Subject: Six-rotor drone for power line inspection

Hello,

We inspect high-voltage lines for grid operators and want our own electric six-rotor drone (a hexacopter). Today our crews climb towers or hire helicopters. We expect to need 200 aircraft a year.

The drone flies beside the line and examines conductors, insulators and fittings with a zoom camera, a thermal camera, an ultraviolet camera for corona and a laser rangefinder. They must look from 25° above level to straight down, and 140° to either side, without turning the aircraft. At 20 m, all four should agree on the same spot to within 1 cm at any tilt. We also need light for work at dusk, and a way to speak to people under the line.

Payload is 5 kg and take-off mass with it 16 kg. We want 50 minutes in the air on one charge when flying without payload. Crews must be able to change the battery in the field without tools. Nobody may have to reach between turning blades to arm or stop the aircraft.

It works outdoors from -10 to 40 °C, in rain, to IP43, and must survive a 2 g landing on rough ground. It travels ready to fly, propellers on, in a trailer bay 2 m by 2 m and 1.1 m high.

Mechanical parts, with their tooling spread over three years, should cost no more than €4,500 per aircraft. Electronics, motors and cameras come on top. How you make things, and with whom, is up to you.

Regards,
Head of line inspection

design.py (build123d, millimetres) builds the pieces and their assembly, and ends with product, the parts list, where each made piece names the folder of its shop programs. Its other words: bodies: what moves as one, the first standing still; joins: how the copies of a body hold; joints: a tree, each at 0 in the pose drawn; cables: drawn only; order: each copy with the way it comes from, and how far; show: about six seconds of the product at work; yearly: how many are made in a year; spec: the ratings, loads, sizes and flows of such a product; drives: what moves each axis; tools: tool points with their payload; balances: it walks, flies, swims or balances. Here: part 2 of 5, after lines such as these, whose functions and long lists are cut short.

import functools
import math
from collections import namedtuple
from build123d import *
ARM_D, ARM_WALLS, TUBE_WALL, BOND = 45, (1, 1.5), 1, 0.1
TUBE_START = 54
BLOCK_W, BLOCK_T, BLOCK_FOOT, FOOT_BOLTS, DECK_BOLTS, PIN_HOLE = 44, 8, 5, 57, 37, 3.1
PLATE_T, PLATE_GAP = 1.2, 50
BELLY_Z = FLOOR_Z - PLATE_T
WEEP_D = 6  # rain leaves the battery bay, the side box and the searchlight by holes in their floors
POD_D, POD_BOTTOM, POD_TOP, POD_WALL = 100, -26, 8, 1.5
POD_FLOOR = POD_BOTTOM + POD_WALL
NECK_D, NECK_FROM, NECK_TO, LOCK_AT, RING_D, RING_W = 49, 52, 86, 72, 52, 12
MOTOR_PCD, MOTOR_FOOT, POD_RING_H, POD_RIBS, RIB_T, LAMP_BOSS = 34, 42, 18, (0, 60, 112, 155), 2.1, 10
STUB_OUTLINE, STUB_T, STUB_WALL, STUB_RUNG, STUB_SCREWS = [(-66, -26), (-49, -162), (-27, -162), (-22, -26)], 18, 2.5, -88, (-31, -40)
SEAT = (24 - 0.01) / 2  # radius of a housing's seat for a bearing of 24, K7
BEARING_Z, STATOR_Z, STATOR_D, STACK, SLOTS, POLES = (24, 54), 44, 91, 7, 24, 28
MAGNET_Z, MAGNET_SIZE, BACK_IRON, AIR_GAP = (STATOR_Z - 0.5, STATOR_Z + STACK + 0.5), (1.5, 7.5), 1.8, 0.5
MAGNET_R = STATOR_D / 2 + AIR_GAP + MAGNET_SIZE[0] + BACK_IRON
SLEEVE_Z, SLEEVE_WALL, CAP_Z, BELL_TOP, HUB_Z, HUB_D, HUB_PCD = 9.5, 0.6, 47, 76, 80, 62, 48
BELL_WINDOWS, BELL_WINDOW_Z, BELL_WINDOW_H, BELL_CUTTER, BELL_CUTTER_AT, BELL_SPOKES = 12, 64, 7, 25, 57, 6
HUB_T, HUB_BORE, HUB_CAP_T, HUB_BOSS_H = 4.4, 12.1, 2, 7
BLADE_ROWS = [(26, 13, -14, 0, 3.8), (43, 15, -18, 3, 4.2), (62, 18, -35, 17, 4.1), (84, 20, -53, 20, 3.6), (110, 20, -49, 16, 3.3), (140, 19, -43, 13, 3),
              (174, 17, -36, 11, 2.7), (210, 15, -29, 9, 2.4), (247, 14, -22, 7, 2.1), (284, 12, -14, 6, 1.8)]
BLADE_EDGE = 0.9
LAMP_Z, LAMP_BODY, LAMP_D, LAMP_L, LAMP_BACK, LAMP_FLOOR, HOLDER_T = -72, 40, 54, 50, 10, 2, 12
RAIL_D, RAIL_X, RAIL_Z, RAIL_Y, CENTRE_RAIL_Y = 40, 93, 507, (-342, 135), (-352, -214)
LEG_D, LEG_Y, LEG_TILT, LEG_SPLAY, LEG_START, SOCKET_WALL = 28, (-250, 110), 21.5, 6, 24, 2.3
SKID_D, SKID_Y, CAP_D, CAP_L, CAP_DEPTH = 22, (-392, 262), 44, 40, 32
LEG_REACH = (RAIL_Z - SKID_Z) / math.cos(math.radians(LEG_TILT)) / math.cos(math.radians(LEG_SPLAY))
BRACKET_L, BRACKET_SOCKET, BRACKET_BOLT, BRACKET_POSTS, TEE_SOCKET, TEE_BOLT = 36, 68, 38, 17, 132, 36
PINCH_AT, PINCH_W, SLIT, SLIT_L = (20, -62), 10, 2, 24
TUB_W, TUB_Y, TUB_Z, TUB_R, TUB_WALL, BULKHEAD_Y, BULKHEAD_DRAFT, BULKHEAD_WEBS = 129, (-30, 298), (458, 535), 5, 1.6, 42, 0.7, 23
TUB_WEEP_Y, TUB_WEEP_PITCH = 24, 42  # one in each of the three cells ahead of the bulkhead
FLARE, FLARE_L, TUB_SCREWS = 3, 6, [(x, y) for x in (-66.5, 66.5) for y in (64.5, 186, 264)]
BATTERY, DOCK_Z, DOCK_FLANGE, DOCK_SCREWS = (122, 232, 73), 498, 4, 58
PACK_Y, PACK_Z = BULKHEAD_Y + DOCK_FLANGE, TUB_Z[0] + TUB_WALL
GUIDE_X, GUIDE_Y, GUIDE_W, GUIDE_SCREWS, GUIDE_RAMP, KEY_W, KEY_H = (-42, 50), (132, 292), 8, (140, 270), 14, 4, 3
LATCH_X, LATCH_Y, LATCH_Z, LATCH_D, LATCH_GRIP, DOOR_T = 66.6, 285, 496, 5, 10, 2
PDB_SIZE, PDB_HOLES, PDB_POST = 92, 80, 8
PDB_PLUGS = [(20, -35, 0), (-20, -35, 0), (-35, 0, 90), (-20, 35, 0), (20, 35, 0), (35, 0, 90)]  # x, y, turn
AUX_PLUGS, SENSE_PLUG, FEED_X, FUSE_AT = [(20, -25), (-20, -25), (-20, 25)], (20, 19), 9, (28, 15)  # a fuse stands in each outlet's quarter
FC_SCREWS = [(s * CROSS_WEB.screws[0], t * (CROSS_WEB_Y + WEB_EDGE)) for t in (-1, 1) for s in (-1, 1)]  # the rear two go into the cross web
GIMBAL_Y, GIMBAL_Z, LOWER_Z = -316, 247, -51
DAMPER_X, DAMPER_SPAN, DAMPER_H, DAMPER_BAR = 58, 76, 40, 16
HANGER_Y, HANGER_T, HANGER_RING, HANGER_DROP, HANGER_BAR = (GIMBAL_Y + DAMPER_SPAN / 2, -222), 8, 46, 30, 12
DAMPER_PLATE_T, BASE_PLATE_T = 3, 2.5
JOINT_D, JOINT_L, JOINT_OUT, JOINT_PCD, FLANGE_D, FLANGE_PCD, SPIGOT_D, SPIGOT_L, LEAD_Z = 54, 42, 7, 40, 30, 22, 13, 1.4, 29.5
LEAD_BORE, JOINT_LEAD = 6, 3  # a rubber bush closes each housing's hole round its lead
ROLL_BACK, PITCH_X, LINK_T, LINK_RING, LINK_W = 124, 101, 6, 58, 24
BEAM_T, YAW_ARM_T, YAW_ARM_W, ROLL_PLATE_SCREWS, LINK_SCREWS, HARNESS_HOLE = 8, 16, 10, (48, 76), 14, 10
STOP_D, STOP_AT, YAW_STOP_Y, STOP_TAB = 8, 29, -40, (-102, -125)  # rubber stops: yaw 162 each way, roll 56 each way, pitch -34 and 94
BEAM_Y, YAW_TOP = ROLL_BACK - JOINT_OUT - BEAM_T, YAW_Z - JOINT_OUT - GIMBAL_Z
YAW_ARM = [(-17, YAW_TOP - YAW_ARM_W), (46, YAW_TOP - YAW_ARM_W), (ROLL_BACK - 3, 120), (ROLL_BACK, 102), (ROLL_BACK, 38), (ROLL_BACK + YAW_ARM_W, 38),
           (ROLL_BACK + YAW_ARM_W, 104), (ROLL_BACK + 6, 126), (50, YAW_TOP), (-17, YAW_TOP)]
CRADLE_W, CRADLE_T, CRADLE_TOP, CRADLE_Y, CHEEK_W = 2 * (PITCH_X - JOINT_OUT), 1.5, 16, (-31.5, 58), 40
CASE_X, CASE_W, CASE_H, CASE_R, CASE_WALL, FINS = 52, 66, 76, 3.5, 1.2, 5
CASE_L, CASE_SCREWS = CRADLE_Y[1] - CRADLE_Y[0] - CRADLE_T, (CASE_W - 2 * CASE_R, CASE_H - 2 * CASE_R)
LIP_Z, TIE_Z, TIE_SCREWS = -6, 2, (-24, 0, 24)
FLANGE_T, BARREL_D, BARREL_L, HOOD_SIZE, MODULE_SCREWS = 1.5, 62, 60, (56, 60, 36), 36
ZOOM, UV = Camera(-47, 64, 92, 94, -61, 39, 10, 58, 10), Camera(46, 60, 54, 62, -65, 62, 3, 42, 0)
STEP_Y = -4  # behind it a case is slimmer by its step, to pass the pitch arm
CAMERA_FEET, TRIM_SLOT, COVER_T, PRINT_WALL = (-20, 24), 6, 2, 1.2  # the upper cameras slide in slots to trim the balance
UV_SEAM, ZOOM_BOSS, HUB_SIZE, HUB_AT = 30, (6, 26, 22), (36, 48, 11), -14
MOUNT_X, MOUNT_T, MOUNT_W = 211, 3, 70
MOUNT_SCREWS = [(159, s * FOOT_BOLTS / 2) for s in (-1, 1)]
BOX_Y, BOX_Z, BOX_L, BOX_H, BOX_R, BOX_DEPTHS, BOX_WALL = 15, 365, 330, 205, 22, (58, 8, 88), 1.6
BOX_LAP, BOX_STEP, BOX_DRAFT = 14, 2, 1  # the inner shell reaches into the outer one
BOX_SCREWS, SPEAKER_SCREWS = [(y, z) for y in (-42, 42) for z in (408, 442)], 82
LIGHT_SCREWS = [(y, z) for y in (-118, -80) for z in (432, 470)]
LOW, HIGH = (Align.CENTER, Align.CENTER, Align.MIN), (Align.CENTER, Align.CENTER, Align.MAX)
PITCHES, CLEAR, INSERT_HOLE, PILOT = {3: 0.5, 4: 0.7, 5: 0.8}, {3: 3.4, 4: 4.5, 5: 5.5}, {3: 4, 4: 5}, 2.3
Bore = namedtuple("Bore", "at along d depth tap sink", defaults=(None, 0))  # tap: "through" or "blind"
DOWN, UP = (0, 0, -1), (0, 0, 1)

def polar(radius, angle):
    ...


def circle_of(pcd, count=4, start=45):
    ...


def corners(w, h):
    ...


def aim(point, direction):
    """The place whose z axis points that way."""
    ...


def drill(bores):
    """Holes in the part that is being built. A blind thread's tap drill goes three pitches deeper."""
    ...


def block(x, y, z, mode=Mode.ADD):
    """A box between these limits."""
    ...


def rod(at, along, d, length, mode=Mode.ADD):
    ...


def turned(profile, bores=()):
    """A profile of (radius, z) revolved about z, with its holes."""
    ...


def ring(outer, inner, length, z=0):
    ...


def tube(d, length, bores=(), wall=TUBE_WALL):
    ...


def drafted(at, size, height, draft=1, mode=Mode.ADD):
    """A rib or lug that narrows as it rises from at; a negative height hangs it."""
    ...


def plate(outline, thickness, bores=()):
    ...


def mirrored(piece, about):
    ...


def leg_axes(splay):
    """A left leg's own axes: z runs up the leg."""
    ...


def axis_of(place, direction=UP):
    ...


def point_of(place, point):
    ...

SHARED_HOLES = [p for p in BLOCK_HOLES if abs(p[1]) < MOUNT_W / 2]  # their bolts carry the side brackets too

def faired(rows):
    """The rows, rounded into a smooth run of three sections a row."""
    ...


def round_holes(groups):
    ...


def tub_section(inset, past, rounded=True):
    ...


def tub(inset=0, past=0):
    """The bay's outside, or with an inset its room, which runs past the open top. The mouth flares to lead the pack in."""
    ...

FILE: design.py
def tub_room():
    """Less the bulkhead, which has a notch for the dock and two webs to the front wall."""
    height = DOCK_Z + 15 - TUB_Z[0]
    with BuildPart() as bulkhead:
        drafted((0, BULKHEAD_Y - 1.4, TUB_Z[0]), (TUB_W + 4, 3.6), height, BULKHEAD_DRAFT)
        drafted((0, BULKHEAD_Y, DOCK_Z + 16), (42, 10), -26.4, mode=Mode.SUBTRACT)
        for s in (1, -1):
            drafted((s * BULKHEAD_WEBS, (TUB_Y[0] + BULKHEAD_Y) / 2 - 1, TUB_Z[0]), (2.2, BULKHEAD_Y - TUB_Y[0]), height, 0.55)
    with BuildPart() as room:
        add(tub(TUB_WALL, 1))
        add(bulkhead.part, mode=Mode.SUBTRACT)
        web_roots = [e for e in room.edges() if abs(e.center().X) < 2 * BULKHEAD_WEBS and e.bounding_box().size.Z > height - 2]
        fillet(room.edges(Select.NEW) + web_roots, TUB_WALL / 2)
    return room.part


def tub_outside():
    """With lugs up to the lower plate and pads for the door's pins."""
    with BuildPart() as shell:
        add(tub())
        for x, y in TUB_SCREWS:
            for height in (BELLY_Z - TUB_Z[1], -3):
                drafted((x, y, TUB_Z[1]), (6.6, 6.6), height)
        for s in (1, -1):
            drafted((s * (LATCH_X - 2.5), LATCH_Y - 0.5, TUB_Z[1]), (5.8, 14), LATCH_Z - 8 - TUB_Z[1], 0.6)
    return shell.part


DOCK = Pos(0, BULKHEAD_Y - 0.08, DOCK_Z) * Rot(BULKHEAD_DRAFT, 0, 0)  # it lies flat on the drafted bulkhead
DOCK_SPOTS = [DOCK * Pos(s * DOCK_SCREWS / 2, 0, 0) * Rot(-90, 0, 0) for s in (1, -1)]
TUB_BORES = [Bore((x, y, BELLY_Z), DOWN, PILOT, 10) for x, y in TUB_SCREWS]
DOCK_BORES = [Bore(tuple(spot.position), tuple(axis_of(spot, DOWN)), CLEAR[3], 3) for spot in DOCK_SPOTS]
TUB_DRAIN = Bore((0, sum(TUB_Y) / 2, TUB_Z[0] - FLARE), UP, WEEP_D, FLARE + TUB_WALL)
TUB_WEEPS = [Bore((k * TUB_WEEP_PITCH, TUB_WEEP_Y, TUB_Z[0]), UP, WEEP_D, TUB_WALL) for k in (-1, 0, 1)]
LATCH_BORES = [Bore((s * (LATCH_X + 0.1), LATCH_Y, LATCH_Z), (-s, 0, 0), LATCH_D + 0.2, LATCH_GRIP + 0.1) for s in (1, -1)]


def make_lower_shell():
    """The battery's bay: open above and behind."""
    with BuildPart() as shell:
        add(tub_outside())
        add(tub_room(), mode=Mode.SUBTRACT)
        drill([*TUB_BORES, *DOCK_BORES, *LATCH_BORES, TUB_DRAIN, *TUB_WEEPS])
    return shell.part


def make_battery_guide():
    """It holds the pack down; its key runs in a groove that lies off centre, so that the pack enters one way only."""
    (front, rear), sole = GUIDE_Y, PACK_Z + BATTERY[2] + 0.4
    with BuildPart() as guide:
        for width, z in ((GUIDE_W, sole), (KEY_W, sole - KEY_H)):
            with BuildSketch(Plane.YZ):
                Polygon((front, z), (rear - GUIDE_RAMP, z), (rear, z + 7), (rear, BELLY_Z), (front, BELLY_Z), align=None)
            extrude(amount=width / 2, both=True)
        with BuildSketch(Plane.YZ):
            with Locations((sum(GUIDE_SCREWS) / 2, (sole + BELLY_Z) / 2)):
                with GridLocations(30, 0, 4, 1):
                    RectangleRounded(28, BELLY_Z - sole - 2.6, 2)
        extrude(amount=GUIDE_W, both=True, mode=Mode.SUBTRACT)
        drill([Bore((0, y, BELLY_Z), DOWN, PILOT, 10) for y in GUIDE_SCREWS])
    return guide.part


def make_battery_door():
    """Its two lugs stand between the pack and the pins, and keep the pack in its dock."""
    with BuildPart() as door:
        with BuildSketch(Plane.XZ.offset(-TUB_Y[1])):
            add(tub_section(-FLARE, 0))
            with Locations((0, LATCH_Z)):
                with GridLocations(14, 0, 7, 1):
                    SlotOverall(50, 5, rotation=90, mode=Mode.SUBTRACT)
        extrude(amount=-DOOR_T)
        for s in (1, -1):
            block((s * (LATCH_X - LATCH_GRIP + 0.2), s * (BATTERY[0] / 2 + 0.6)), (PACK_Y + BATTERY[1] + 0.3, TUB_Y[1]), (LATCH_Z - 12, LATCH_Z + 12))
        drill(LATCH_BORES)
    return door.part


def make_power_board():
    with BuildSketch() as outline:
        RectangleRounded(PDB_SIZE, PDB_SIZE, 4)
        pins = lambda plugs, pitch: [(x + u, y + v) for x, y, turn in plugs for u, v in circle_of(pitch, 2, turn)]
        round_holes([(3.2, corners(PDB_HOLES, PDB_HOLES)), (4.4, [(-FEED_X, 0), (FEED_X, 0)]), (4.5, pins(PDB_PLUGS, 7.2)),  # XT60
                     (2.7, pins([(*plug, 0) for plug in AUX_PLUGS], 5))])  # XT30
    return plate(outline.sketch, 1.6)


def make_controller_plate():
    with BuildSketch() as outline:
        RectangleRounded(60, 130, 6)
        round_holes([(CLEAR[3], FC_SCREWS), (30, [(0, 0)])])
    return plate(outline.sketch, PLATE_T)


# ---------------------------------------------------------------- pods and motors
POD_PILOT, POD_SOCKET = MOTOR_FOOT + 0.1, ARM_D + 2 * BOND
POD_BORES = [*[Bore((x, y, POD_BOTTOM), UP, CLEAR[4], 2) for x, y in circle_of(MOTOR_PCD)], *[Bore((x, 0, POD_BOTTOM), UP, CLEAR[3], 2) for x in STUB_SCREWS],
             Bore((0, 0, POD_BOTTOM), UP, 4, LAMP_BOSS, "through"), Bore((-LOCK_AT, 0, -NECK_D / 2), UP, PIN_HOLE, 3)]


def pod_windows():
    """Between the ribs: they drain the pod and let in the motor's air and the lamp's lead."""
    with BuildSketch() as windows:
        Circle(42.5)
        Circle(MOTOR_FOOT / 2 + 5.5, mode=Mode.SUBTRACT)
        for angle in {s * a for a in POD_RIBS for s in (1, -1)}:
            Rectangle(POD_D, 5, rotation=angle, align=(Align.MIN, Align.CENTER), mode=Mode.SUBTRACT)
        Polygon((0, 0), polar(POD_D, POD_RIBS[-1]), polar(POD_D, -POD_RIBS[-1]), align=None, mode=Mode.SUBTRACT)
        fillet(windows.vertices(), 2)
    return windows.sketch


def pod_room():
    """As cast: less the ring round the motor's foot, its ribs and the boss for the lamp."""
    r, foot, top = POD_D / 2 - POD_WALL, MOTOR_FOOT / 2, POD_FLOOR + POD_RING_H
    with BuildPart() as room:
        add(turned([(0, POD_FLOOR), (44.3, POD_FLOOR), (r - 0.5, -18.4), (r + 0.2, POD_TOP + 1), (0, POD_TOP + 1)]))
        add(turned([(foot - 0.6, POD_BOTTOM), (foot + 2.2, POD_BOTTOM), (foot + 1.6, top), (foot + 0.4, top)]), mode=Mode.SUBTRACT)
        add(turned([(0, POD_BOTTOM), (4.5, POD_BOTTOM), (4, POD_BOTTOM + LAMP_BOSS), (0, POD_BOTTOM + LAMP_BOSS)]), mode=Mode.SUBTRACT)
        for angle in {s * a for a in POD_RIBS for s in (1, -1)}:
            rise = POD_TOP - 1 if abs(angle) == POD_RIBS[-1] else POD_FLOOR + 6
            with BuildPart(mode=Mode.PRIVATE) as rib:
                drafted((foot + 16, 0, POD_FLOOR - 1), (30, RIB_T), rise - POD_FLOOR + POD_RING_H, 1)
                split(bisect_by=Plane((foot + 1, 0, top - 0.5), z_dir=(top - rise, 0, r - foot)), keep=Keep.BOTTOM)
            add(Rot(0, 0, angle) * rib.part, mode=Mode.SUBTRACT)
        fillet(room.edges().group_by(Axis.Z)[0], 0.8)
        extrude(Pos(0, 0, POD_BOTTOM) * pod_windows(), amount=POD_WALL + 1, taper=-3)
    return room.part


def pod_socket():
    """As cast: the arm's seat, and the way for the leads into the cup."""
    r = ARM_D / 2
    with BuildPart() as socket:
        add(turned([(0, TUBE_START), (r - 1.2, TUBE_START), (r + 0.5, TUBE_START + 60), (0, TUBE_START + 60)]), rotation=(0, -90, 0))
        with BuildSketch(Plane.YZ.offset(-TUBE_START)):
            Circle(r - 3)
            split(bisect_by=Plane.XZ.offset(POD_WALL + 0.5 - POD_TOP))
        extrude(amount=13, taper=3)
    return socket.part


def pod_outside():
    r = POD_D / 2
    with BuildPart() as pod:
        rod((-NECK_TO, 0, 0), (1, 0, 0), NECK_D, NECK_TO - 40)
        drafted((-NECK_FROM + 20, 0, POD_TOP), (40, NECK_D + 10), NECK_D / 2, -1.5, Mode.SUBTRACT)
        add(turned([(0, POD_BOTTOM), (45, POD_BOTTOM), (r - 0.3, -19), (r + 0.1, 0), (r - 0.1, POD_TOP), (0, POD_TOP)]))
    return pod.part


def make_motor_pod():
    """Die cast; the pilot for the motor and the arm's socket are milled."""
    with BuildPart() as pod:
        add(pod_outside())
        add([pod_room(), pod_socket()], mode=Mode.SUBTRACT)
        add(ring(POD_PILOT, POD_PILOT / 2, POD_RING_H, POD_FLOOR), mode=Mode.SUBTRACT)
        rod((-TUBE_START, 0, 0), (-1, 0, 0), POD_SOCKET, NECK_TO - TUBE_START, Mode.SUBTRACT)
        drill(POD_BORES)
    return pod.part


ARM_RING = [(NECK_D / 2 + 0.2, 0), (RING_D / 2 - 0.4, 0), (RING_D / 2, 0.4), (RING_D / 2, RING_W - 0.4), (RING_D / 2 - 0.4, RING_W), (NECK_D / 2 + 0.2, RING_W)]


def make_arm_ring():
    return turned(ARM_RING)


STUB_BORES = [Bore((x, POD_BOTTOM, 0), (0, -1, 0), CLEAR[3], STUB_WALL + 0.5) for x in STUB_SCREWS]


def stub_moulding():
    with BuildSketch() as outline:
        Polygon(*STUB_OUTLINE, align=None)
        fillet(outline.vertices().group_by(Axis.Y)[0], 6)
    with BuildSketch() as windows:
        Polygon(*STUB_OUTLINE, align=None)
        offset(amount=-STUB_WALL)
        with Locations((0, STUB_RUNG)):
            Rectangle(200, STUB_WALL, mode=Mode.SUBTRACT)
        fillet(windows.vertices(), 1.5)
    with BuildPart() as stub:
        extrude(outline.sketch, amount=STUB_T / 2, taper=0.6)
        extrude(windows.sketch, amount=STUB_T / 2, taper=-0.6, mode=Mode.SUBTRACT)
        mirror(about=Plane.XY)
    return stub.part


def make_pod_stub():
    with BuildPart() as stub:
        add(stub_moulding())
        drill(STUB_BORES)
    return stub.part


# Seats for two bearings 6901, 12 x 24 x 6
MOTOR_BASE = [(12.9, POD_FLOOR), (MOTOR_FOOT / 2 - 0.5, POD_FLOOR), (MOTOR_FOOT / 2, POD_FLOOR + 0.5), (MOTOR_FOOT / 2, POD_FLOOR + 6.5),
              (13.8, POD_FLOOR + 6.5), (13.8, STATOR_Z), (13.2, STATOR_Z),
              (13.2, BEARING_Z[1] + 5.7), (12.9, BEARING_Z[1] + 6), (12.3, BEARING_Z[1] + 6), (SEAT, BEARING_Z[1] + 5.7), (SEAT, BEARING_Z[1]), (11, BEARING_Z[1]),
              (11, BEARING_Z[0] + 6), (SEAT, BEARING_Z[0] + 6), (SEAT, BEARING_Z[0] - 0.5), (12.5, BEARING_Z[0] - 1.5), (12.5, POD_FLOOR + 0.4)]
MOTOR_BASE_BORES = [Bore((x, y, POD_FLOOR), UP, 4, 6.5, "through") for x, y in circle_of(MOTOR_PCD)]
MOTOR_SHAFT = [(4.75, 20.5), (5.5, 20.5), (6, 21), (6, BEARING_Z[1] + 6), (7, BEARING_Z[1] + 6), (7, BELL_TOP - 2), (6.02, BELL_TOP - 2), (6.02, HUB_Z + 3),
               (5.5, HUB_Z + 4), (2.5, HUB_Z + 4), (2.5, 71), (4.75, 69.65)]
MOTOR_GROOVE = (11.5, BEARING_Z[0] - 1.1, BEARING_Z[0])  # DIN 471, 12 x 1
# The magnet ring's seat and shoulder are turned in one set-up with the shaft's bore. Each bell is balanced, and so is each propeller
BELL_CAP = [(6.4, BELL_TOP - 2), (48.8, BELL_TOP - 2), (48.8, MAGNET_Z[1]), (MAGNET_R + 0.02, MAGNET_Z[1]), (MAGNET_R + 0.02, CAP_Z + 0.3), (MAGNET_R + 0.2, CAP_Z),
            (POD_D / 2, CAP_Z), (POD_D / 2, BELL_TOP - 1.5), (POD_D / 2 - 1.5, BELL_TOP), (HUB_D / 2, BELL_TOP), (HUB_D / 2, HUB_Z), (6, HUB_Z), (6, BELL_TOP - 1.6)]
BELL_BORES = [Bore((x, y, HUB_Z), DOWN, 3, 6, "through") for x, y in circle_of(HUB_PCD)]
HUB_CAP = [(CLEAR[5] / 2, 0), (HUB_D / 2, 0), (HUB_D / 2, HUB_CAP_T - 0.6), (HUB_D / 2 - 0.6, HUB_CAP_T), (10, HUB_CAP_T), (10, HUB_BOSS_H - 1.5), (8.5, HUB_BOSS_H),
           (CLEAR[5] / 2, HUB_BOSS_H)]
HUB_CAP_BORES = [Bore((x, y, HUB_CAP_T), DOWN, d, HUB_CAP_T) for d, holes in ((CLEAR[3], circle_of(HUB_PCD)), (12, circle_of(42, start=0))) for x, y in holes]
SLEEVE_GROOVE_D, SLEEVE_GROOVE_Z, SLEEVE_GROOVE_R, SLEEVE_BREAK = POD_D - 0.4, 7.5, 1, 0.2


def make_motor_base():
    return turned(MOTOR_BASE, MOTOR_BASE_BORES)


def grooved(piece, *grooves):
    with BuildPart() as part:
        add(piece)
        add([ring(d + 4, d, end - start, start) for d, start, end in grooves], mode=Mode.SUBTRACT)
    return part.part


def make_motor_shaft():
    return grooved(turned(MOTOR_SHAFT), MOTOR_GROOVE)


def sectors(inner, outer, count, spoke, start=0):
    with BuildSketch() as windows:
        Circle(outer)
        Circle(inner, mode=Mode.SUBTRACT)
        with PolarLocations(0, count, start):
            Rectangle(2 * outer, spoke, align=(Align.MIN, Align.CENTER), mode=Mode.SUBTRACT)
        fillet(windows.vertices(), 3.5)
    return windows.sketch


def bell_vents():
    """Windows between the spokes."""
    return sectors(HUB_D / 2 + 2, 46, BELL_SPOKES, 5)


def bell_pockets():
    """Under the blades, between their screws."""
    return sectors(11, HUB_D / 2 - 2.5, len(BELL_BORES), 9, 45)


def make_bell_cap():
    with BuildPart() as cap:
        add(turned(BELL_CAP, BELL_BORES))
        for windows in (bell_vents(), bell_pockets()):
            extrude(Pos(0, 0, BELL_TOP - 3) * windows, amount=8, mode=Mode.SUBTRACT)
        with Locations(*[(x, y, BELL_WINDOW_Z) for x, y in circle_of(2 * BELL_CUTTER_AT, BELL_WINDOWS, 0)]):
            Cylinder(BELL_CUTTER / 2, BELL_WINDOW_H, align=LOW, mode=Mode.SUBTRACT)
    return cap.part


def make_rotor_sleeve():
    """A skirt on the magnet ring that keeps rain out of the pod; it carries no torque."""
    with BuildPart() as sleeve:
        add(tube(POD_D, CAP_Z - SLEEVE_Z, wall=SLEEVE_WALL))
        chamfer(sleeve.edges().filter_by(GeomType.CIRCLE), SLEEVE_BREAK)
        with Locations((0, 0, SLEEVE_GROOVE_Z)):
            Torus(SLEEVE_GROOVE_D / 2 + SLEEVE_GROOVE_R, SLEEVE_GROOVE_R, mode=Mode.SUBTRACT)
    return sleeve.part


def make_hub_cap():
    return turned(HUB_CAP, HUB_CAP_BORES)


def blade_lines(row):
    """Camber line and half thickness of one section, from leading to trailing edge."""
    radius, lead, trail, angle, thickness = row
    shares = (0, 0.05, 0.15, 0.3, 0.5, 0.75, 1)
    camber = 0.035 * (lead - trail) * min(1, angle / 6) * min(1, (radius - BLADE_ROWS[0][0]) / 40)
    middle = [Vector(radius, y, y * math.tan(math.radians(angle)) + 4 * camber * s * (1 - s)) for s in shares for y in [lead + (trail - lead) * s]]
    return middle, [BLADE_EDGE / 2 + (thickness - BLADE_EDGE) / 2 * full for full in (0, 0.45, 0.85, 1, 0.87, 0.48, 0)], shares


def blade_section(row):
    middle, halves, shares = blade_lines(row)
    top, bottom = ([p + Vector(0, 0, s * h) for p, h in zip(middle, halves)] for s in (1, -1))
    return Wire([Edge.make_spline(top, parameters=list(shares)), Edge.make_line(top[-1], bottom[-1]),
                 Edge.make_spline(bottom[::-1], parameters=[1 - s for s in shares[::-1]]), Edge.make_line(bottom[0], top[0])])


PROPELLER_BORE = Bore((0, 0, HUB_T / 2), DOWN, HUB_BORE, HUB_T)


@functools.cache
def propeller_moulding():
    """One piece, so that the blades' pull passes through the hub and not through its screws."""
    with BuildPart() as propeller:
        with BuildSketch():
            Circle(HUB_D / 2)
            round_holes([(3.2, circle_of(HUB_PCD))])
        extrude(amount=HUB_T / 2, both=True)
        with PolarLocations(0, 2):
            add(Solid.make_loft([blade_section(row) for row in faired(BLADE_ROWS)]))
    return propeller.part


def make_ccw_propeller():
    with BuildPart() as propeller:
        add(propeller_moulding())
        drill([PROPELLER_BORE])
    return propeller.part


def make_cw_propeller():
    return mirrored(make_ccw_propeller(), Plane.XZ)


HOLDER_POST = POD_BOTTOM - LAMP_Z
HOLDER_BORES = [Bore((0, -LAMP_BODY / 2 - 6, HOLDER_T / 2), (0, 1, 0), 5, 6, "through"), Bore((0, HOLDER_POST, HOLDER_T / 2), (0, -1, 0), CLEAR[4], 5)]


def holder_outline():
    """A ring on a hollow post; the key reaches the post's screw through the set screw's hole."""
    with BuildSketch() as outline:
        Circle(LAMP_BODY / 2 + 3)
        Rectangle(19, HOLDER_POST, align=(Align.CENTER, Align.MIN))
        fillet([v for v in outline.vertices() if 0 < v.Y < HOLDER_POST - 1], 6)
        Rectangle(11, LAMP_BODY / 2 + 6, align=(Align.CENTER, Align.MAX))
        fillet([v for v in outline.vertices() if -LAMP_BODY / 2 - 5 < v.Y < -1], 3.5)
        Circle(LAMP_BODY / 2 + BOND, mode=Mode.SUBTRACT)
        RectangleRounded(14, HOLDER_POST - 5, 3.4, align=(Align.CENTER, Align.MIN), mode=Mode.SUBTRACT)
    return outline.sketch


def make_lamp_holder():
    return plate(holder_outline(), HOLDER_T, HOLDER_BORES)


LAMP_HOUSING = [(2.5, 0), (LAMP_BODY / 2 - 2, 0), (LAMP_BODY / 2, 2), (LAMP_BODY / 2, 20), (LAMP_D / 2, 36), (LAMP_D / 2, LAMP_L - 0.4), (LAMP_D / 2 - 0.4, LAMP_L),
                (25.6, LAMP_L),
                (25.6, LAMP_L - 3), (25, LAMP_L - 3), (25, 35), (18.7, 20.4), (18.7, LAMP_FLOOR), (2.5, LAMP_FLOOR)]


def make_lamp_housing():
    return turned(LAMP_HOUSING)


# ---------------------------------------------------------------- landing gear
SOCKET_D = LEG_D + 4 * BOND + 2 * SOCKET_WALL
LEG_LENGTH = LEG_REACH - 2 * LEG_START


def cross_hole(place, z, d):
    return Bore(point_of(place, (0, -d / 2, z)), tuple(axis_of(place, (0, 1, 0))), CLEAR[3], d)


def leg_bracket(splay):
    """Ring on the rail, two lugs up to the lower plate, slit socket for the leg. Its z axis leans with the leg."""
    legward, height = axis_of(leg_axes(splay), DOWN), BELLY_Z - RAIL_Z
    with BuildPart() as upright:
        rod((0, -BRACKET_L / 2, 0), (0, 1, 0), RAIL_D + 6, BRACKET_L)
        rod((0, 0, 0), legward, SOCKET_D, BRACKET_SOCKET)
        for s in (-1, 1):
            block((s * BRACKET_POSTS - 5, s * BRACKET_POSTS + 5), (-10, 10), (0, height))
        block((-BRACKET_POSTS, BRACKET_POSTS), (-1.5, 1.5), (0, height))
        with Locations(leg_axes(splay) * Pos(PINCH_AT[0], 0, PINCH_AT[1])):
            Box(PINCH_W, PINCH_W, 2 * (BRACKET_SOCKET + PINCH_AT[1]))
        with Locations(leg_axes(splay) * Pos(LEG_D / 2, 0, -BRACKET_SOCKET)):
            Box(LEG_D, SLIT, SLIT_L, align=LOW, mode=Mode.SUBTRACT)
        rod((0, -BRACKET_L, 0), (0, 1, 0), RAIL_D + 4 * BOND, 2 * BRACKET_L, Mode.SUBTRACT)
        rod(legward * LEG_START, legward, LEG_D + 4 * BOND, BRACKET_SOCKET, Mode.SUBTRACT)
        drill([cross_hole(leg_axes(splay), -BRACKET_BOLT, SOCKET_D), cross_hole(leg_axes(splay) * Pos(PINCH_AT[0], 0, 0), PINCH_AT[1], PINCH_W),
               Bore((-RAIL_D / 2 - 3, 0, 0), (1, 0, 0), 2, 4),  # the rail's glue is injected here
               *[Bore((s * BRACKET_POSTS, 0, height), DOWN, INSERT_HOLE[4], 11) for s in (-1, 1)]])
    with BuildPart() as bracket:
        add(upright.part, rotation=(0, LEG_TILT, 0))
    return bracket.part


def make_leg_bracket_a():
    return leg_bracket(-LEG_SPLAY)


def make_leg_bracket_b():
    return leg_bracket(LEG_SPLAY)


LEG_BORES = [cross_hole(Location(), z - LEG_START, LEG_D) for z in (TEE_BOLT, LEG_REACH - BRACKET_BOLT)]
TEE_AXIS = axis_of(Rot(LEG_SPLAY, 0, 0), (0, 1, 0))
TEE_L, TEE_D, TEE_SEAT = 30, SKID_D + 4.2, LEG_D / 2 + 2 * BOND
TEE_BORES = [Bore(tuple(TEE_AXIS * -TEE_L / 2), tuple(TEE_AXIS), SKID_D + 2 * BOND, TEE_L), cross_hole(Location(), TEE_BOLT, SOCKET_D),
             Bore((TEE_D / 2, 0, 0), (-1, 0, 0), CLEAR[3], TEE_D)]  # the skid's bolt
TEE_CORE = [(0, 0), (8, 0), (TEE_SEAT - 1.15, LEG_START - 2), (TEE_SEAT + 0.2, TEE_SOCKET + 30), (0, TEE_SOCKET + 30)]  # as moulded; the seat is drilled


def make_leg():
    return tube(LEG_D, LEG_LENGTH, LEG_BORES)


def tee_outside():
    r, half = TEE_D / 2, TEE_L / 2
    with BuildPart() as tee:
        add(turned([(0, 0), (10.5, 0), (SOCKET_D / 2 - 0.6, LEG_START - 2), (SOCKET_D / 2, TEE_BOLT - 6), (SOCKET_D / 2, TEE_SOCKET - 0.3),
                    (TEE_SEAT - 1, TEE_SOCKET), (0, TEE_SOCKET)]))
        add(aim((0, 0, 0), TEE_AXIS) * turned([(0, -half), (7, -half), (r, 0.6 - half), (r, half - 0.6), (7, half), (0, half)]))
    return tee.part


def make_skid_tee():
    point = TEE_SEAT / math.tan(math.radians(59))
    with BuildPart() as tee:
        add(tee_outside())
        add([turned(TEE_CORE), turned([(0, LEG_START - point), (TEE_SEAT, LEG_START), (TEE_SEAT, TEE_SOCKET), (0, TEE_SOCKET)])], mode=Mode.SUBTRACT)
        drill(TEE_BORES)
    return tee.part


def make_skid():
    splay = LEG_REACH * math.sin(math.radians(LEG_SPLAY))
    holes = [Bore((SKID_D / 2, 0, SKID_Y[1] - y), (-1, 0, 0), CLEAR[3], SKID_D) for y in (LEG_Y[0] - splay, LEG_Y[1] + splay)]
    return tube(SKID_D, SKID_Y[1] - SKID_Y[0], holes)


def make_skid_cap():
    with BuildPart() as cap:
        Cylinder(CAP_D / 2, CAP_L, align=LOW)
        fillet(cap.edges().group_by(Axis.Z)[-1], 3)
        with PolarLocations(CAP_D / 2 + 0.8, 12, 15):
            Cylinder(2, CAP_L - 6, align=LOW, mode=Mode.SUBTRACT)
        Cylinder(SKID_D / 2 - 0.3, CAP_DEPTH, align=LOW, mode=Mode.SUBTRACT)
        Cylinder(SKID_D / 2 - 3, CAP_DEPTH + 4, align=LOW, mode=Mode.SUBTRACT)
        with PolarLocations(16.2, 12):  # air cells that soften a landing
            Cylinder(3.4, CAP_DEPTH + 4, align=LOW, mode=Mode.SUBTRACT)
        with Locations((0, 0, CAP_L)):
            Cylinder(13, 1, align=HIGH, mode=Mode.SUBTRACT)
    return cap.part


def make_rail():
    return tube(RAIL_D, RAIL_Y[1] - RAIL_Y[0])


def make_centre_rail():
    return tube(RAIL_D, CENTRE_RAIL_Y[1] - CENTRE_RAIL_Y[0])


RAIL_END = [(17.5, -6), (RAIL_D / 2 - TUBE_WALL - 0.45, -6), (RAIL_D / 2 - TUBE_WALL - BOND, -5.5), (RAIL_D / 2 - TUBE_WALL - BOND, 0), (21, 0), (21, 2.5), (20.5, 3),
            (17.5, 3)]


def make_rail_end():
    return turned(RAIL_END)


# ---------------------------------------------------------------- gimbal
HANGER_BORES = [Bore((s * DAMPER_X, -HANGER_DROP, HANGER_T / 2), (0, 1, 0), 4, HANGER_BAR, "through") for s in (-1, 1)]


def hanger_outline():
    """Bonded to the rails, the two hangers also keep the legs from spreading."""
    rails = [(-RAIL_X, 0), (0, 0), (RAIL_X, 0)]
    with BuildSketch() as outline:
        with Locations(*rails):
            Circle(HANGER_RING / 2)
        with Locations((0, -HANGER_DROP)):
            Rectangle(2 * RAIL_X + 12, HANGER_BAR, align=(Align.CENTER, Align.MIN))
        fillet([v for v in outline.vertices() if v.Y < -1], 3.5)
        with Locations(*rails):
            Circle(RAIL_D / 2 + BOND, mode=Mode.SUBTRACT)
    return outline.sketch


def make_rail_hanger():
    return plate(hanger_outline(), HANGER_T, HANGER_BORES)


DAMPERS = corners(2 * DAMPER_X, DAMPER_SPAN)


def make_damper_plate():
    rear = HANGER_Y[1] - GIMBAL_Y
    with BuildSketch() as outline:
        with Locations((0, (rear - DAMPER_SPAN / 2) / 2)):
            RectangleRounded(2 * DAMPER_X + 20, rear + DAMPER_SPAN / 2 + 16, 8)
        with Locations((0, rear - 4)):
            RectangleRounded(2 * DAMPER_X - 20, 2 * rear, 12, align=(Align.CENTER, Align.MAX), mode=Mode.SUBTRACT)
        round_holes([(CLEAR[4], [*DAMPERS, (-DAMPER_X, rear), (DAMPER_X, rear)])])
    return plate(outline.sketch, DAMPER_PLATE_T)


def make_gimbal_base():
    with BuildSketch() as outline:
        with Locations((0, 8)):
            RectangleRounded(JOINT_D + 6, DAMPER_SPAN + 32, 4)
        with GridLocations(0, DAMPER_SPAN, 1, 2):
            SlotOverall(2 * DAMPER_X + DAMPER_BAR, DAMPER_BAR)
        fillet([v for v in outline.vertices() if abs(v.X) < DAMPER_X - 1 and abs(v.Y) < DAMPER_SPAN / 2], 8)
        round_holes([(CLEAR[4], DAMPERS), (CLEAR[3], [*circle_of(JOINT_PCD), (0, YAW_STOP_Y)]), (FLANGE_D + 2, [(0, 0)]), (18, [(-13, 47), (13, 47)])])
    return plate(outline.sketch, BASE_PLATE_T)


# One joint serves all three axes: z = 0 is its mounting face. Seats for two bearings 6802, 15 x 24 x 5
# The shaft holds the front inner ring between shoulder and circlip, and the hub spaces the rear one from it. A wave spring under the screwed cap
# pushes the rear outer ring, which slides in its seat (H7), and so loads both bearings with 35 N against the housing's lip.
# A harder push sets the flange on the housing after 0.4, while the encoder still has 0.5 of its gap.
STACK_Z, ENCODER_Z, READER_Z, READER_D = 11.5, 28.1, 33, 44  # the shoulders for the frameless motor's stack, the encoder's ring and its reader
JOINT_BEARINGS, FLANGE_GAP, JOINT_SPRING, SPRING_H, SHIM_T = (1.5, 34), 0.4, (23.6, 19.6, 0.3), 1.2, 0.3
SPRING_Z = JOINT_BEARINGS[1] + 5
CAP_FLOOR, CAP_POCKET, CAP_SCREW_Z, CAP_SCREWS = SPRING_Z + SPRING_H + SHIM_T, (13.5, 20.5), 36.5, (30, 150, 270)
JOINT_HOUSING = [(11, 0), (JOINT_D / 2 - 0.5, 0), (JOINT_D / 2, 0.5), (JOINT_D / 2, JOINT_L - 2), (25.4, JOINT_L - 2), (25.05, JOINT_L - 2.5), (25.05, STACK_Z),
                 (24.3, STACK_Z), (24.3, 6.5), (12.3, 6.5),
                 (SEAT, 6.2), (SEAT, JOINT_BEARINGS[0]), (11, JOINT_BEARINGS[0])]
HOUSING_GROOVES = [(JOINT_D - 0.8, z, z + 1) for z in (8, 17)]
JOINT_BORES = [*[Bore((x, y, 0), UP, 3, 6.5, "through") for x, y in circle_of(JOINT_PCD)], Bore((0, JOINT_D / 2, LEAD_Z), (0, -1, 0), LEAD_BORE, 3),
               *[Bore((*polar(JOINT_D / 2, a), CAP_SCREW_Z), (*polar(-1, a), 0), 3.2, 2.5) for a in CAP_SCREWS]]
SLIP_BORE = (12.5, 9)  # for a capsule slip ring of 12: diameter, and the height at which it ends

JOINT_SHAFT = [(HARNESS_HOLE / 2, -JOINT_OUT - SPIGOT_L), (SPIGOT_D / 2 - 0.35, -JOINT_OUT - SPIGOT_L), (SPIGOT_D / 2 - 0.05, 0.3 - JOINT_OUT - SPIGOT_L),
               (SPIGOT_D / 2 - 0.05, -JOINT_OUT), (FLANGE_D / 2 - 0.4, -JOINT_OUT), (FLANGE_D / 2, 0.4 - JOINT_OUT), (FLANGE_D / 2, -FLANGE_GAP), (8.5, -FLANGE_GAP),
               (8.5, JOINT_BEARINGS[0]), (7.5, JOINT_BEARINGS[0]), (7.5, SPRING_Z - 0.5), (7, SPRING_Z), (SLIP_BORE[0] / 2, SPRING_Z), (SLIP_BORE[0] / 2, SLIP_BORE[1]),
               (HARNESS_HOLE / 2, SLIP_BORE[1] - 0.75)]
JOINT_GROOVE = (14.3, 6.5, 7.6)  # DIN 471, 15 x 1
JOINT_SHAFT_BORES = [Bore((x, y, -JOINT_OUT), UP, 3, JOINT_OUT - FLANGE_GAP, "through") for x, y in circle_of(FLANGE_PCD, start=0)]
JOINT_CAP = [(12.3, READER_Z), (READER_D / 2 + 0.05, READER_Z), (READER_D / 2 + 0.05, READER_Z - 1), (24.5, READER_Z - 1), (25.02, READER_Z - 0.5), (25.02, JOINT_L - 2),
             (JOINT_D / 2, JOINT_L - 2), (JOINT_D / 2, JOINT_L - 0.8), (JOINT_D / 2 - 0.8, JOINT_L), (6, JOINT_L), (6, CAP_FLOOR), (12.01, CAP_FLOOR), (12.01, READER_Z + 0.3)]
CAP_BORES = [Bore((*polar(25.1, a), CAP_SCREW_Z), (*polar(-1, a), 0), 3, 4.8, "through") for a in CAP_SCREWS]
ROTOR_HUB = [(7.53, JOINT_GROOVE[2]), (14, JOINT_GROOVE[2]), (14, STACK_Z - 2), (12.98, STACK_Z - 2), (12.98, 16.5), (12.5, 17), (9.2, 17), (9.2, ENCODER_Z),
             (8.47, ENCODER_Z), (8.47, JOINT_BEARINGS[1]), (7.53, JOINT_BEARINGS[1])]  # for a rotor's bore of 26 and an encoder ring's of 17
YAW_RIBS = 24


def make_joint_housing():
    return grooved(turned(JOINT_HOUSING, JOINT_BORES), *HOUSING_GROOVES)


def make_joint_shaft():
    return grooved(turned(JOINT_SHAFT, JOINT_SHAFT_BORES), JOINT_GROOVE)


def make_joint_cap():
    with BuildPart() as cap:
        add(turned(JOINT_CAP, CAP_BORES))
        add(ring(2 * CAP_POCKET[1], 2 * CAP_POCKET[0], CAP_FLOOR - READER_Z, READER_Z), mode=Mode.SUBTRACT)
    return cap.part


def make_rotor_hub():
    return turned(ROTOR_HUB)


def make_yaw_grip():
    """The ribbed ring round the yaw motor."""
    with BuildPart() as grip:
        with BuildSketch():
            Circle(JOINT_D / 2 + 1.4)
            with PolarLocations(JOINT_D / 2 + 1.4, YAW_RIBS):
                Circle(1.2)
            Circle(JOINT_D / 2 + 2 * BOND, mode=Mode.SUBTRACT)
        extrude(amount=LEAD_Z - 4)
    return grip.part


def link_outline(length):
    """A ring that carries a joint, on a stem along x."""
    with BuildSketch() as outline:
        Circle(LINK_RING / 2 - 2)
        Rectangle(length, LINK_W, align=(Align.MIN, Align.CENTER))
        fillet([v for v in outline.vertices() if 0 < v.X < length - 1 and abs(v.Y) > 1], 14)
        Circle(FLANGE_D / 2 + 0.5, mode=Mode.SUBTRACT)
    return outline.sketch


LINK_BORES = [Bore((x, y, LINK_T), DOWN, CLEAR[3], LINK_T, sink=6.9) for x, y in circle_of(JOINT_PCD)]
STOP_BORE = Bore((STOP_AT, 0, LINK_T), DOWN, 3, LINK_T, "through")
PITCH_ARM_BORES = [Bore((BEAM_Y, s * LINK_SCREWS / 2, LINK_T / 2), (-1, 0, 0), 3, 9, "blind") for s in (-1, 1)]
ROLL_PLATE_BORES = [Bore((x, 0, LINK_T), DOWN, CLEAR[4], LINK_T, sink=9.2) for x in ROLL_PLATE_SCREWS]


def pitch_arm_outline():
    with BuildSketch() as outline:
        add(link_outline(BEAM_Y))
        with Locations((66, 0)):
            SlotOverall(58, 13, mode=Mode.SUBTRACT)
    return outline.sketch


def make_pitch_arm():
    return plate(pitch_arm_outline(), LINK_T, [*LINK_BORES, STOP_BORE, *PITCH_ARM_BORES])


def roll_plate_outline():
    return link_outline(ROLL_PLATE_SCREWS[1] + 9)


def make_roll_plate():
    return plate(roll_plate_outline(), LINK_T, [*LINK_BORES, STOP_BORE, *ROLL_PLATE_BORES])


BEAM_FLANGE = circle_of(FLANGE_PCD, start=0)
BEAM_BORES = [*[Bore((x, y, BEAM_T), DOWN, CLEAR[3], BEAM_T) for x, y in BEAM_FLANGE + corners(2 * PITCH_X - LINK_T, LINK_SCREWS)],
              Bore((0, 0, BEAM_T), DOWN, SPIGOT_D, BEAM_T)]


def beam_outline():
    with BuildSketch() as outline:
        RectangleRounded(2 * PITCH_X + 4, LINK_W, 2)
        Circle(FLANGE_D / 2 + 1)
        fillet([v for v in outline.vertices() if abs(v.X) < FLANGE_D], 8)
        with Locations((-56, 0), (56, 0)):
            SlotOverall(70, 15, mode=Mode.SUBTRACT)
    return outline.sketch


def make_roll_beam():
    return plate(beam_outline(), BEAM_T, BEAM_BORES)


YAW_PILOT = Bore((0, YAW_TOP, YAW_ARM_T / 2), (0, -1, 0), SPIGOT_D, SPIGOT_L + 0.2)
YAW_ARM_BORES = [*[Bore((x, YAW_TOP, YAW_ARM_T / 2), (0, -1, 0), d, YAW_ARM_W)
                   for x, d in ((-FLANGE_PCD / 2, CLEAR[3]), (0, HARNESS_HOLE), (FLANGE_PCD / 2, CLEAR[3]))],
                 *[Bore((ROLL_BACK, z, YAW_ARM_T / 2), (1, 0, 0), 4, YAW_ARM_W, "through") for z in ROLL_PLATE_SCREWS]]


def yaw_arm_outline():
    with BuildSketch() as outline:
        Polygon(*YAW_ARM, align=None)
        fillet([v for v in outline.vertices() if v.X > 0 and v.Y > 100], 24)
        fillet([v for v in outline.vertices() if v.X < 0 or v.Y < 100], 1.5)
    return outline.sketch


def make_yaw_arm():
    with BuildPart() as arm:
        add(plate(yaw_arm_outline(), YAW_ARM_T, [YAW_PILOT, *YAW_ARM_BORES]))
        with Locations(aim(YAW_PILOT.at, YAW_PILOT.along) * Pos(0, 0, YAW_PILOT.depth)):  # the drill's point
            Cone(SPIGOT_D / 2, 0, SPIGOT_D / 2 / math.tan(math.radians(59)), align=LOW, mode=Mode.SUBTRACT)
    return arm.part


def bend_strip(leg, across, drop, t):
    """Section of a sheet that runs out to x = across and turns down; its top is y = 0 and the inner radius is t."""
    with BuildSketch() as section:
        Polygon((across - leg, 0), (across - leg, -t), (across - t, -t), (across - t, -drop), (across, -drop), (across, 0), align=None)
        fillet([v for v in section.vertices() if abs(v.X - across + t) + abs(v.Y + t) < 0.01], t)
        fillet([v for v in section.vertices() if abs(v.X - across) + abs(v.Y) < 0.01], 2 * t)
    return section.sketch


CRADLE_BACK = 2 * CASE_X + CASE_W


def cradle_deck():
    """In x and y, as far as the bends begin."""
    with BuildSketch() as deck:
        with Locations((0, sum(CRADLE_Y) / 2)):
            Rectangle(CRADLE_BACK, CRADLE_Y[1] - CRADLE_Y[0] - 4 * CRADLE_T)
        Rectangle(CRADLE_W - 4 * CRADLE_T, CHEEK_W)
        with Locations((0, 12)):
            RectangleRounded(56, 56, 8, mode=Mode.SUBTRACT)
        with Locations(*[(camera.x, y) for camera in (ZOOM, UV) for y in CAMERA_FEET]):
            SlotCenterToCenter(TRIM_SLOT, CLEAR[3], rotation=90, mode=Mode.SUBTRACT)
    return deck.sketch


def cradle_cheek(side):
    """In y and z, with the tab that meets the stop. side: -1 for the right one, which is turned half round."""
    tab = [(0, 0), *[(side * y, z) for y, z in (polar(STOP_AT + STOP_D / 2, angle) for angle in STOP_TAB)]]
    with BuildSketch() as cheek:
        Circle(CHEEK_W / 2)
        split(bisect_by=Plane.XZ)
        Rectangle(CHEEK_W, CRADLE_TOP - 2 * CRADLE_T, align=(Align.CENTER, Align.MIN))
        Polygon(*tab[::-side], align=None)
        fillet([v for v in cheek.vertices() if v.Y < -1], 2)
        round_holes([(CLEAR[3], circle_of(FLANGE_PCD)), (SPIGOT_D, [(0, 0)])])
    return cheek.sketch


def cradle_back():
    """In x and z."""
    with BuildSketch() as back:
        with Locations((0, LOWER_Z - CASE_H / 2)):
            Rectangle(CRADLE_BACK, CRADLE_TOP - 2 * CRADLE_T - LOWER_Z + CASE_H / 2, align=(Align.CENTER, Align.MIN))
        fillet(back.vertices().group_by(Axis.Y)[0], CASE_R)
        with Locations((0, LOWER_Z - CASE_H / 2)):  # the roll flange's screws pass here
            RectangleRounded(34, CASE_H + 6, 8, mode=Mode.SUBTRACT)
        for x in (-CASE_X, CASE_X):
            round_holes([(CLEAR[3], [(x + u, LOWER_Z + v) for u, v in corners(*CASE_SCREWS) + [(0, -MODULE_SCREWS / 2), (0, MODULE_SCREWS / 2)]]),
                         (10, [(x, LOWER_Z)])])
    return back.sketch


def cradle_lip():
    """In x and z, with the holes for the flanges' nuts."""
    with BuildSketch() as lip:
        with Locations((0, LIP_Z)):
            Rectangle(CRADLE_BACK, CRADLE_TOP - 2 * CRADLE_T - LIP_Z, align=(Align.CENTER, Align.MIN))
        fillet(lip.vertices().group_by(Axis.Y)[0], CASE_R)
        round_holes([(4.2, [(x + u, TIE_Z) for x in (-CASE_X, CASE_X) for u in TIE_SCREWS])])
    return lip.sketch


def make_cradle():
    """With the cases and their flanges it is a closed frame: from level to straight down the lines of sight part by 0.2 mrad."""
    t, half = CRADLE_T, CRADLE_W / 2
    with BuildPart() as cradle:
        extrude(Pos(0, 0, CRADLE_TOP - t) * cradle_deck(), amount=t)
        for turn, side in ((0, 1), (180, -1)):
            extrude(Rot(0, 0, turn) * (Plane.YZ.offset(half - t) * cradle_cheek(side)), amount=t)
            extrude(Rot(0, 0, turn) * Pos(0, 0, CRADLE_TOP) * (Plane.XZ * bend_strip(3 * t, half, 3 * t, t)), amount=CHEEK_W / 2, both=True)
        for turn, flap, reach in ((0, cradle_back(), CRADLE_Y[1]), (180, cradle_lip(), -CRADLE_Y[0])):
            extrude(Rot(0, 0, turn) * (Plane.XZ.offset(-reach) * flap), amount=t)
            extrude(Rot(0, 0, turn) * Pos(0, 0, CRADLE_TOP) * (Plane.YZ * bend_strip(3 * t, reach, 3 * t, t)), amount=CRADLE_BACK / 2, both=True)
    return cradle.part


def finned_section():
    """An extruded case with fins on top and an open screw port in each corner."""
    ports = corners(*CASE_SCREWS)
    with BuildSketch() as section:
        RectangleRounded(CASE_W, CASE_H, CASE_R)
        RectangleRounded(CASE_W - 2 * CASE_WALL, CASE_H - 2 * CASE_WALL, CASE_R - CASE_WALL, mode=Mode.SUBTRACT)
        with Locations(*ports):
            Circle(CASE_R - 0.2)
            Circle(1.2, mode=Mode.SUBTRACT)
        for x, y in ports:
            with Locations((x, y)):
                Rectangle(5, 1.2, rotation=math.degrees(math.atan2(-y, -x)), align=(Align.MIN, Align.CENTER), mode=Mode.SUBTRACT)
        with Locations((0, CASE_H / 2 + 2)):
            with GridLocations(11, 0, FINS, 1):
                SlotOverall(6, 1.6, rotation=90)
    return section.sketch


def make_finned_case():
    return plate(finned_section(), CASE_L)


def case_flange(square):
    """With the opening for the rangefinder's hood, or for the thermal camera's barrel."""
    w, h, _ = HOOD_SIZE
    with BuildSketch() as flange:
        with Locations((0, -CASE_H / 2)):
            RectangleRounded(CASE_W, CASE_H / 2 + TIE_Z - LOWER_Z + 6, CASE_R, align=(Align.CENTER, Align.MIN))
        round_holes([(CLEAR[3], corners(*CASE_SCREWS) + [(x, TIE_Z - LOWER_Z) for x in TIE_SCREWS])])
        RectangleRounded(w + 0.4, h + 0.4, 6.2, mode=Mode.SUBTRACT) if square else Circle(BARREL_D / 2 - 0.6, mode=Mode.SUBTRACT)
    return plate(flange.sketch, FLANGE_T)


def make_rangefinder_flange():
    return case_flange(True)


def make_thermal_flange():
    return case_flange(False)


LENS_BARREL = [(29.3, -FLANGE_T), (BARREL_D / 2 - 0.7, -FLANGE_T), (BARREL_D / 2 - 0.7, 0), (BARREL_D / 2, 0), (BARREL_D / 2, BARREL_L - 1),
               (BARREL_D / 2 - 1, BARREL_L), (23, BARREL_L),
               (21, BARREL_L - 3), (21, BARREL_L - 4), (29.3, BARREL_L - 4)]


def make_lens_barrel():
    return turned(LENS_BARREL)


def make_rangefinder_hood():
    w, h, length = HOOD_SIZE
    with BuildPart() as hood:
        with BuildSketch(Plane.XY.offset(FLANGE_T)):  # the collar that lies on the flange
            RectangleRounded(w + 4, h + 4, 8)
        extrude(amount=1.5)
        with BuildSketch():
            RectangleRounded(w, h, 6)
        extrude(amount=length)
        chamfer(hood.edges().group_by(Axis.Z)[-1], 1)
        for inset, depth in ((PRINT_WALL, length - 3), (5, length)):
            with BuildSketch():
                RectangleRounded(w - 2 * inset, h - 2 * inset, 4)
            extrude(amount=depth, mode=Mode.SUBTRACT)
    return hood.part


def camera_outline(camera, inset=0, step=0):
    with BuildSketch() as outline:
        with Locations((0, -step / 2)):
            Rectangle(camera.w - 2 * (inset + step), camera.h - 2 * inset - step)
        chamfer(outline.vertices(), max(camera.corner - 0.6 * inset, 1))
    return outline.sketch


def cover_screws(camera):
    return corners(camera.w - 2 * camera.step - 8, 32)


def camera_case(camera, square):
    """z runs from the open back to the lens, y is up."""
    length, drop, neck = camera.back - camera.front, camera.z - CRADLE_TOP, camera.back - STEP_Y
    with BuildPart() as case:
        for inset, end, mode in ((0, length, Mode.ADD), (PRINT_WALL, length - 7, Mode.SUBTRACT)):
            extrude(camera_outline(camera, inset, camera.step), amount=neck + inset, mode=mode)
            extrude(Pos(0, 0, neck + inset) * camera_outline(camera, inset), amount=end - neck - inset, mode=mode)
        chamfer(case.edges().group_by(Axis.Z)[-1], 1)
        extrude(Pos(0, 0, length - 5) * camera_outline(camera, 4), amount=5, mode=Mode.SUBTRACT)
        with BuildSketch(Plane.XY.offset(length - 7)):
            RectangleRounded(camera.aperture, camera.aperture + 6, 2) if square else Circle(camera.aperture / 2)
        extrude(amount=2, mode=Mode.SUBTRACT)
        if square:
            with BuildSketch(Plane.XY.offset(length - UV_SEAM)):
                add(camera_outline(camera))
                add(camera_outline(camera, 0.5), mode=Mode.SUBTRACT)
            extrude(amount=1, mode=Mode.SUBTRACT)
        else:
            with Locations((camera.w / 2, 0, length - 40)):
                Box(*ZOOM_BOSS)
        for x, y in cover_screws(camera):
            rod((x, y, 0), UP, 7, 12)
        feet = [camera.back - y for y in CAMERA_FEET]
        block((-14, 14), (-drop, -camera.h / 2), (min(feet) - 5, max(feet) + 5))
        block((-12.5, 12.5), (-drop, -camera.h / 2), (min(feet) - 3.5, max(feet) + 3.5), Mode.SUBTRACT)
        for z in feet:
            rod((0, -drop, z), (0, 1, 0), 8, max(drop - camera.h / 2, 11))
        drill([*[Bore((x, y, 0), UP, PILOT, 10) for x, y in cover_screws(camera)], *[Bore((0, -drop, z), (0, 1, 0), PILOT, 10) for z in feet]])
    return case.part


def camera_cover(camera):
    with BuildSketch() as outline:
        add(camera_outline(camera, step=camera.step))
        round_holes([(CLEAR[3], [*cover_screws(camera), (0, -MODULE_SCREWS / 2), (0, MODULE_SCREWS / 2)]), (8, [(0, 0)])])
    return plate(outline.sketch, COVER_T)


def make_zoom_case():
    return camera_case(ZOOM, False)


def make_zoom_cover():
    return camera_cover(ZOOM)


def make_uv_case():
    return camera_case(UV, True)


def make_uv_cover():
    return camera_cover(UV)


def make_camera_shield():
    with BuildSketch() as outline:
        Polygon((UV.front + 8, -20), (UV.back - 8, -20), (UV.back - 8, UV.h / 2 + 12), (UV.front + 8, UV.h / 2 + 3), align=None)
        fillet(outline.vertices(), 2)
        with Locations(((UV.front + UV.back) / 2, 0)):
            SlotOverall(90, 24, mode=Mode.SUBTRACT)
    return plate(outline.sketch, PLATE_T)


# ---------------------------------------------------------------- side box and searchlight
MOUNT_BOLTS = [p for p in SHARED_HOLES if p[0] > 0]


def mount_flange():
    """In x and y, as far as the bend begins."""
    start = MOUNT_BOLTS[-1][0] - 7
    with BuildSketch() as flange:
        with Locations((start, 0)):
            Rectangle(MOUNT_X - 2 * MOUNT_T - start, MOUNT_W, align=(Align.MIN, Align.CENTER))
        fillet(flange.vertices().group_by(Axis.X)[0], 5)
        with Locations((154, 0)):
            RectangleRounded(52, 36, 8, mode=Mode.SUBTRACT)
        round_holes([(4.2, MOUNT_BOLTS + MOUNT_SCREWS)])
    return flange.sketch


def mount_leg(screws):
    """In y and z, from the end of the bend down to the screws."""
    ys, zs = zip(*screws)
    top = BELLY_Z - 2 * MOUNT_T
    points = [(MOUNT_W / 2, top), (-MOUNT_W / 2, top), (-MOUNT_W / 2, top - 14), (min(ys) - 9, max(zs) + 9), (min(ys) - 9, min(zs) - 9), (max(ys) + 9, min(zs) - 9),
              (max(ys) + 9, max(zs) + 9), (MOUNT_W / 2, top - 14)]
    with BuildSketch() as leg:
        Polygon(*points, align=None)
        fillet([v for v in leg.vertices() if v.Y < top - 1], 5)
        with Locations((sum(ys) / len(ys), sum(zs) / len(zs))):
            RectangleRounded(max(ys) - min(ys) - 16, max(zs) - min(zs) - 2, 8, mode=Mode.SUBTRACT)
        round_holes([(CLEAR[3], screws)])
    return leg.sketch


def side_bracket(screws):
    with BuildPart() as bracket:
        extrude(Pos(0, 0, BELLY_Z - MOUNT_T) * mount_flange(), amount=MOUNT_T)
        extrude(Pos(0, 0, BELLY_Z) * (Plane.XZ * bend_strip(3 * MOUNT_T, MOUNT_X, 3 * MOUNT_T, MOUNT_T)), amount=MOUNT_W / 2, both=True)
        extrude(Plane.YZ.offset(MOUNT_X - MOUNT_T) * mount_leg(screws), amount=MOUNT_T)
    return bracket.part


LIGHT_BRACKET_SCREWS = [(-y, z) for y, z in LIGHT_SCREWS]  # it is turned half round to reach the right side


def make_box_bracket():
    return side_bracket(BOX_SCREWS)


def make_searchlight_bracket():
    return side_bracket(LIGHT_BRACKET_SCREWS)


def pan(depth, edge, inset=0, wall=0, size=(BOX_L, BOX_H), corner=BOX_R, bevel=False, rounded=0):
    """A drafted, rounded solid on z = 0; with a wall, the room inside it. rounded: the radius on both edges of a bevel."""
    with BuildPart() as part:
        with BuildSketch():
            RectangleRounded(*[side - 2 * (inset + wall) for side in size], corner - inset - wall)
        extrude(amount=depth - wall, taper=BOX_DRAFT)
        if bevel:
            chamfer(part.edges().group_by(Axis.Z)[-1], edge - 0.6 * wall)
            if rounded:
                levels = part.edges().group_by(Axis.Z)
                fillet(levels[-1] + levels[-3], rounded)
        else:
            fillet(part.edges().group_by(Axis.Z)[-1], edge - wall)
    return part.part


def on_box(x, y, z, inset):
    """A place on a shell's side wall, where x is None for the wall at +x, and the way out of it. Otherwise y = 1: the top, y = -1: the bottom."""
    lean = inset + z * math.tan(math.radians(BOX_DRAFT))
    if x is None:
        return (BOX_L / 2 - lean, y, z), (1, 0, 0)
    return (x, y * (BOX_H / 2 - lean), z), (0, y, 0)


def inward(places, d, depth):
    return [Bore(tuple(Vector(at) + Vector(way) * 0.5), tuple(-Vector(way)), d, depth + 0.5) for at, way in places]


INNER_DEPTH = BOX_DEPTHS[0] + BOX_DEPTHS[1] + BOX_LAP
BOX_MOUNTS = [(BOX_Y - y, z - BOX_Z) for y, z in BOX_SCREWS]
BOX_LEADS = [on_box(None, 30, 52, BOX_STEP), (on_box(-130, 1, 56, BOX_STEP)[0], (0, *polar(1, BOX_DRAFT)))]  # power in front, data on top
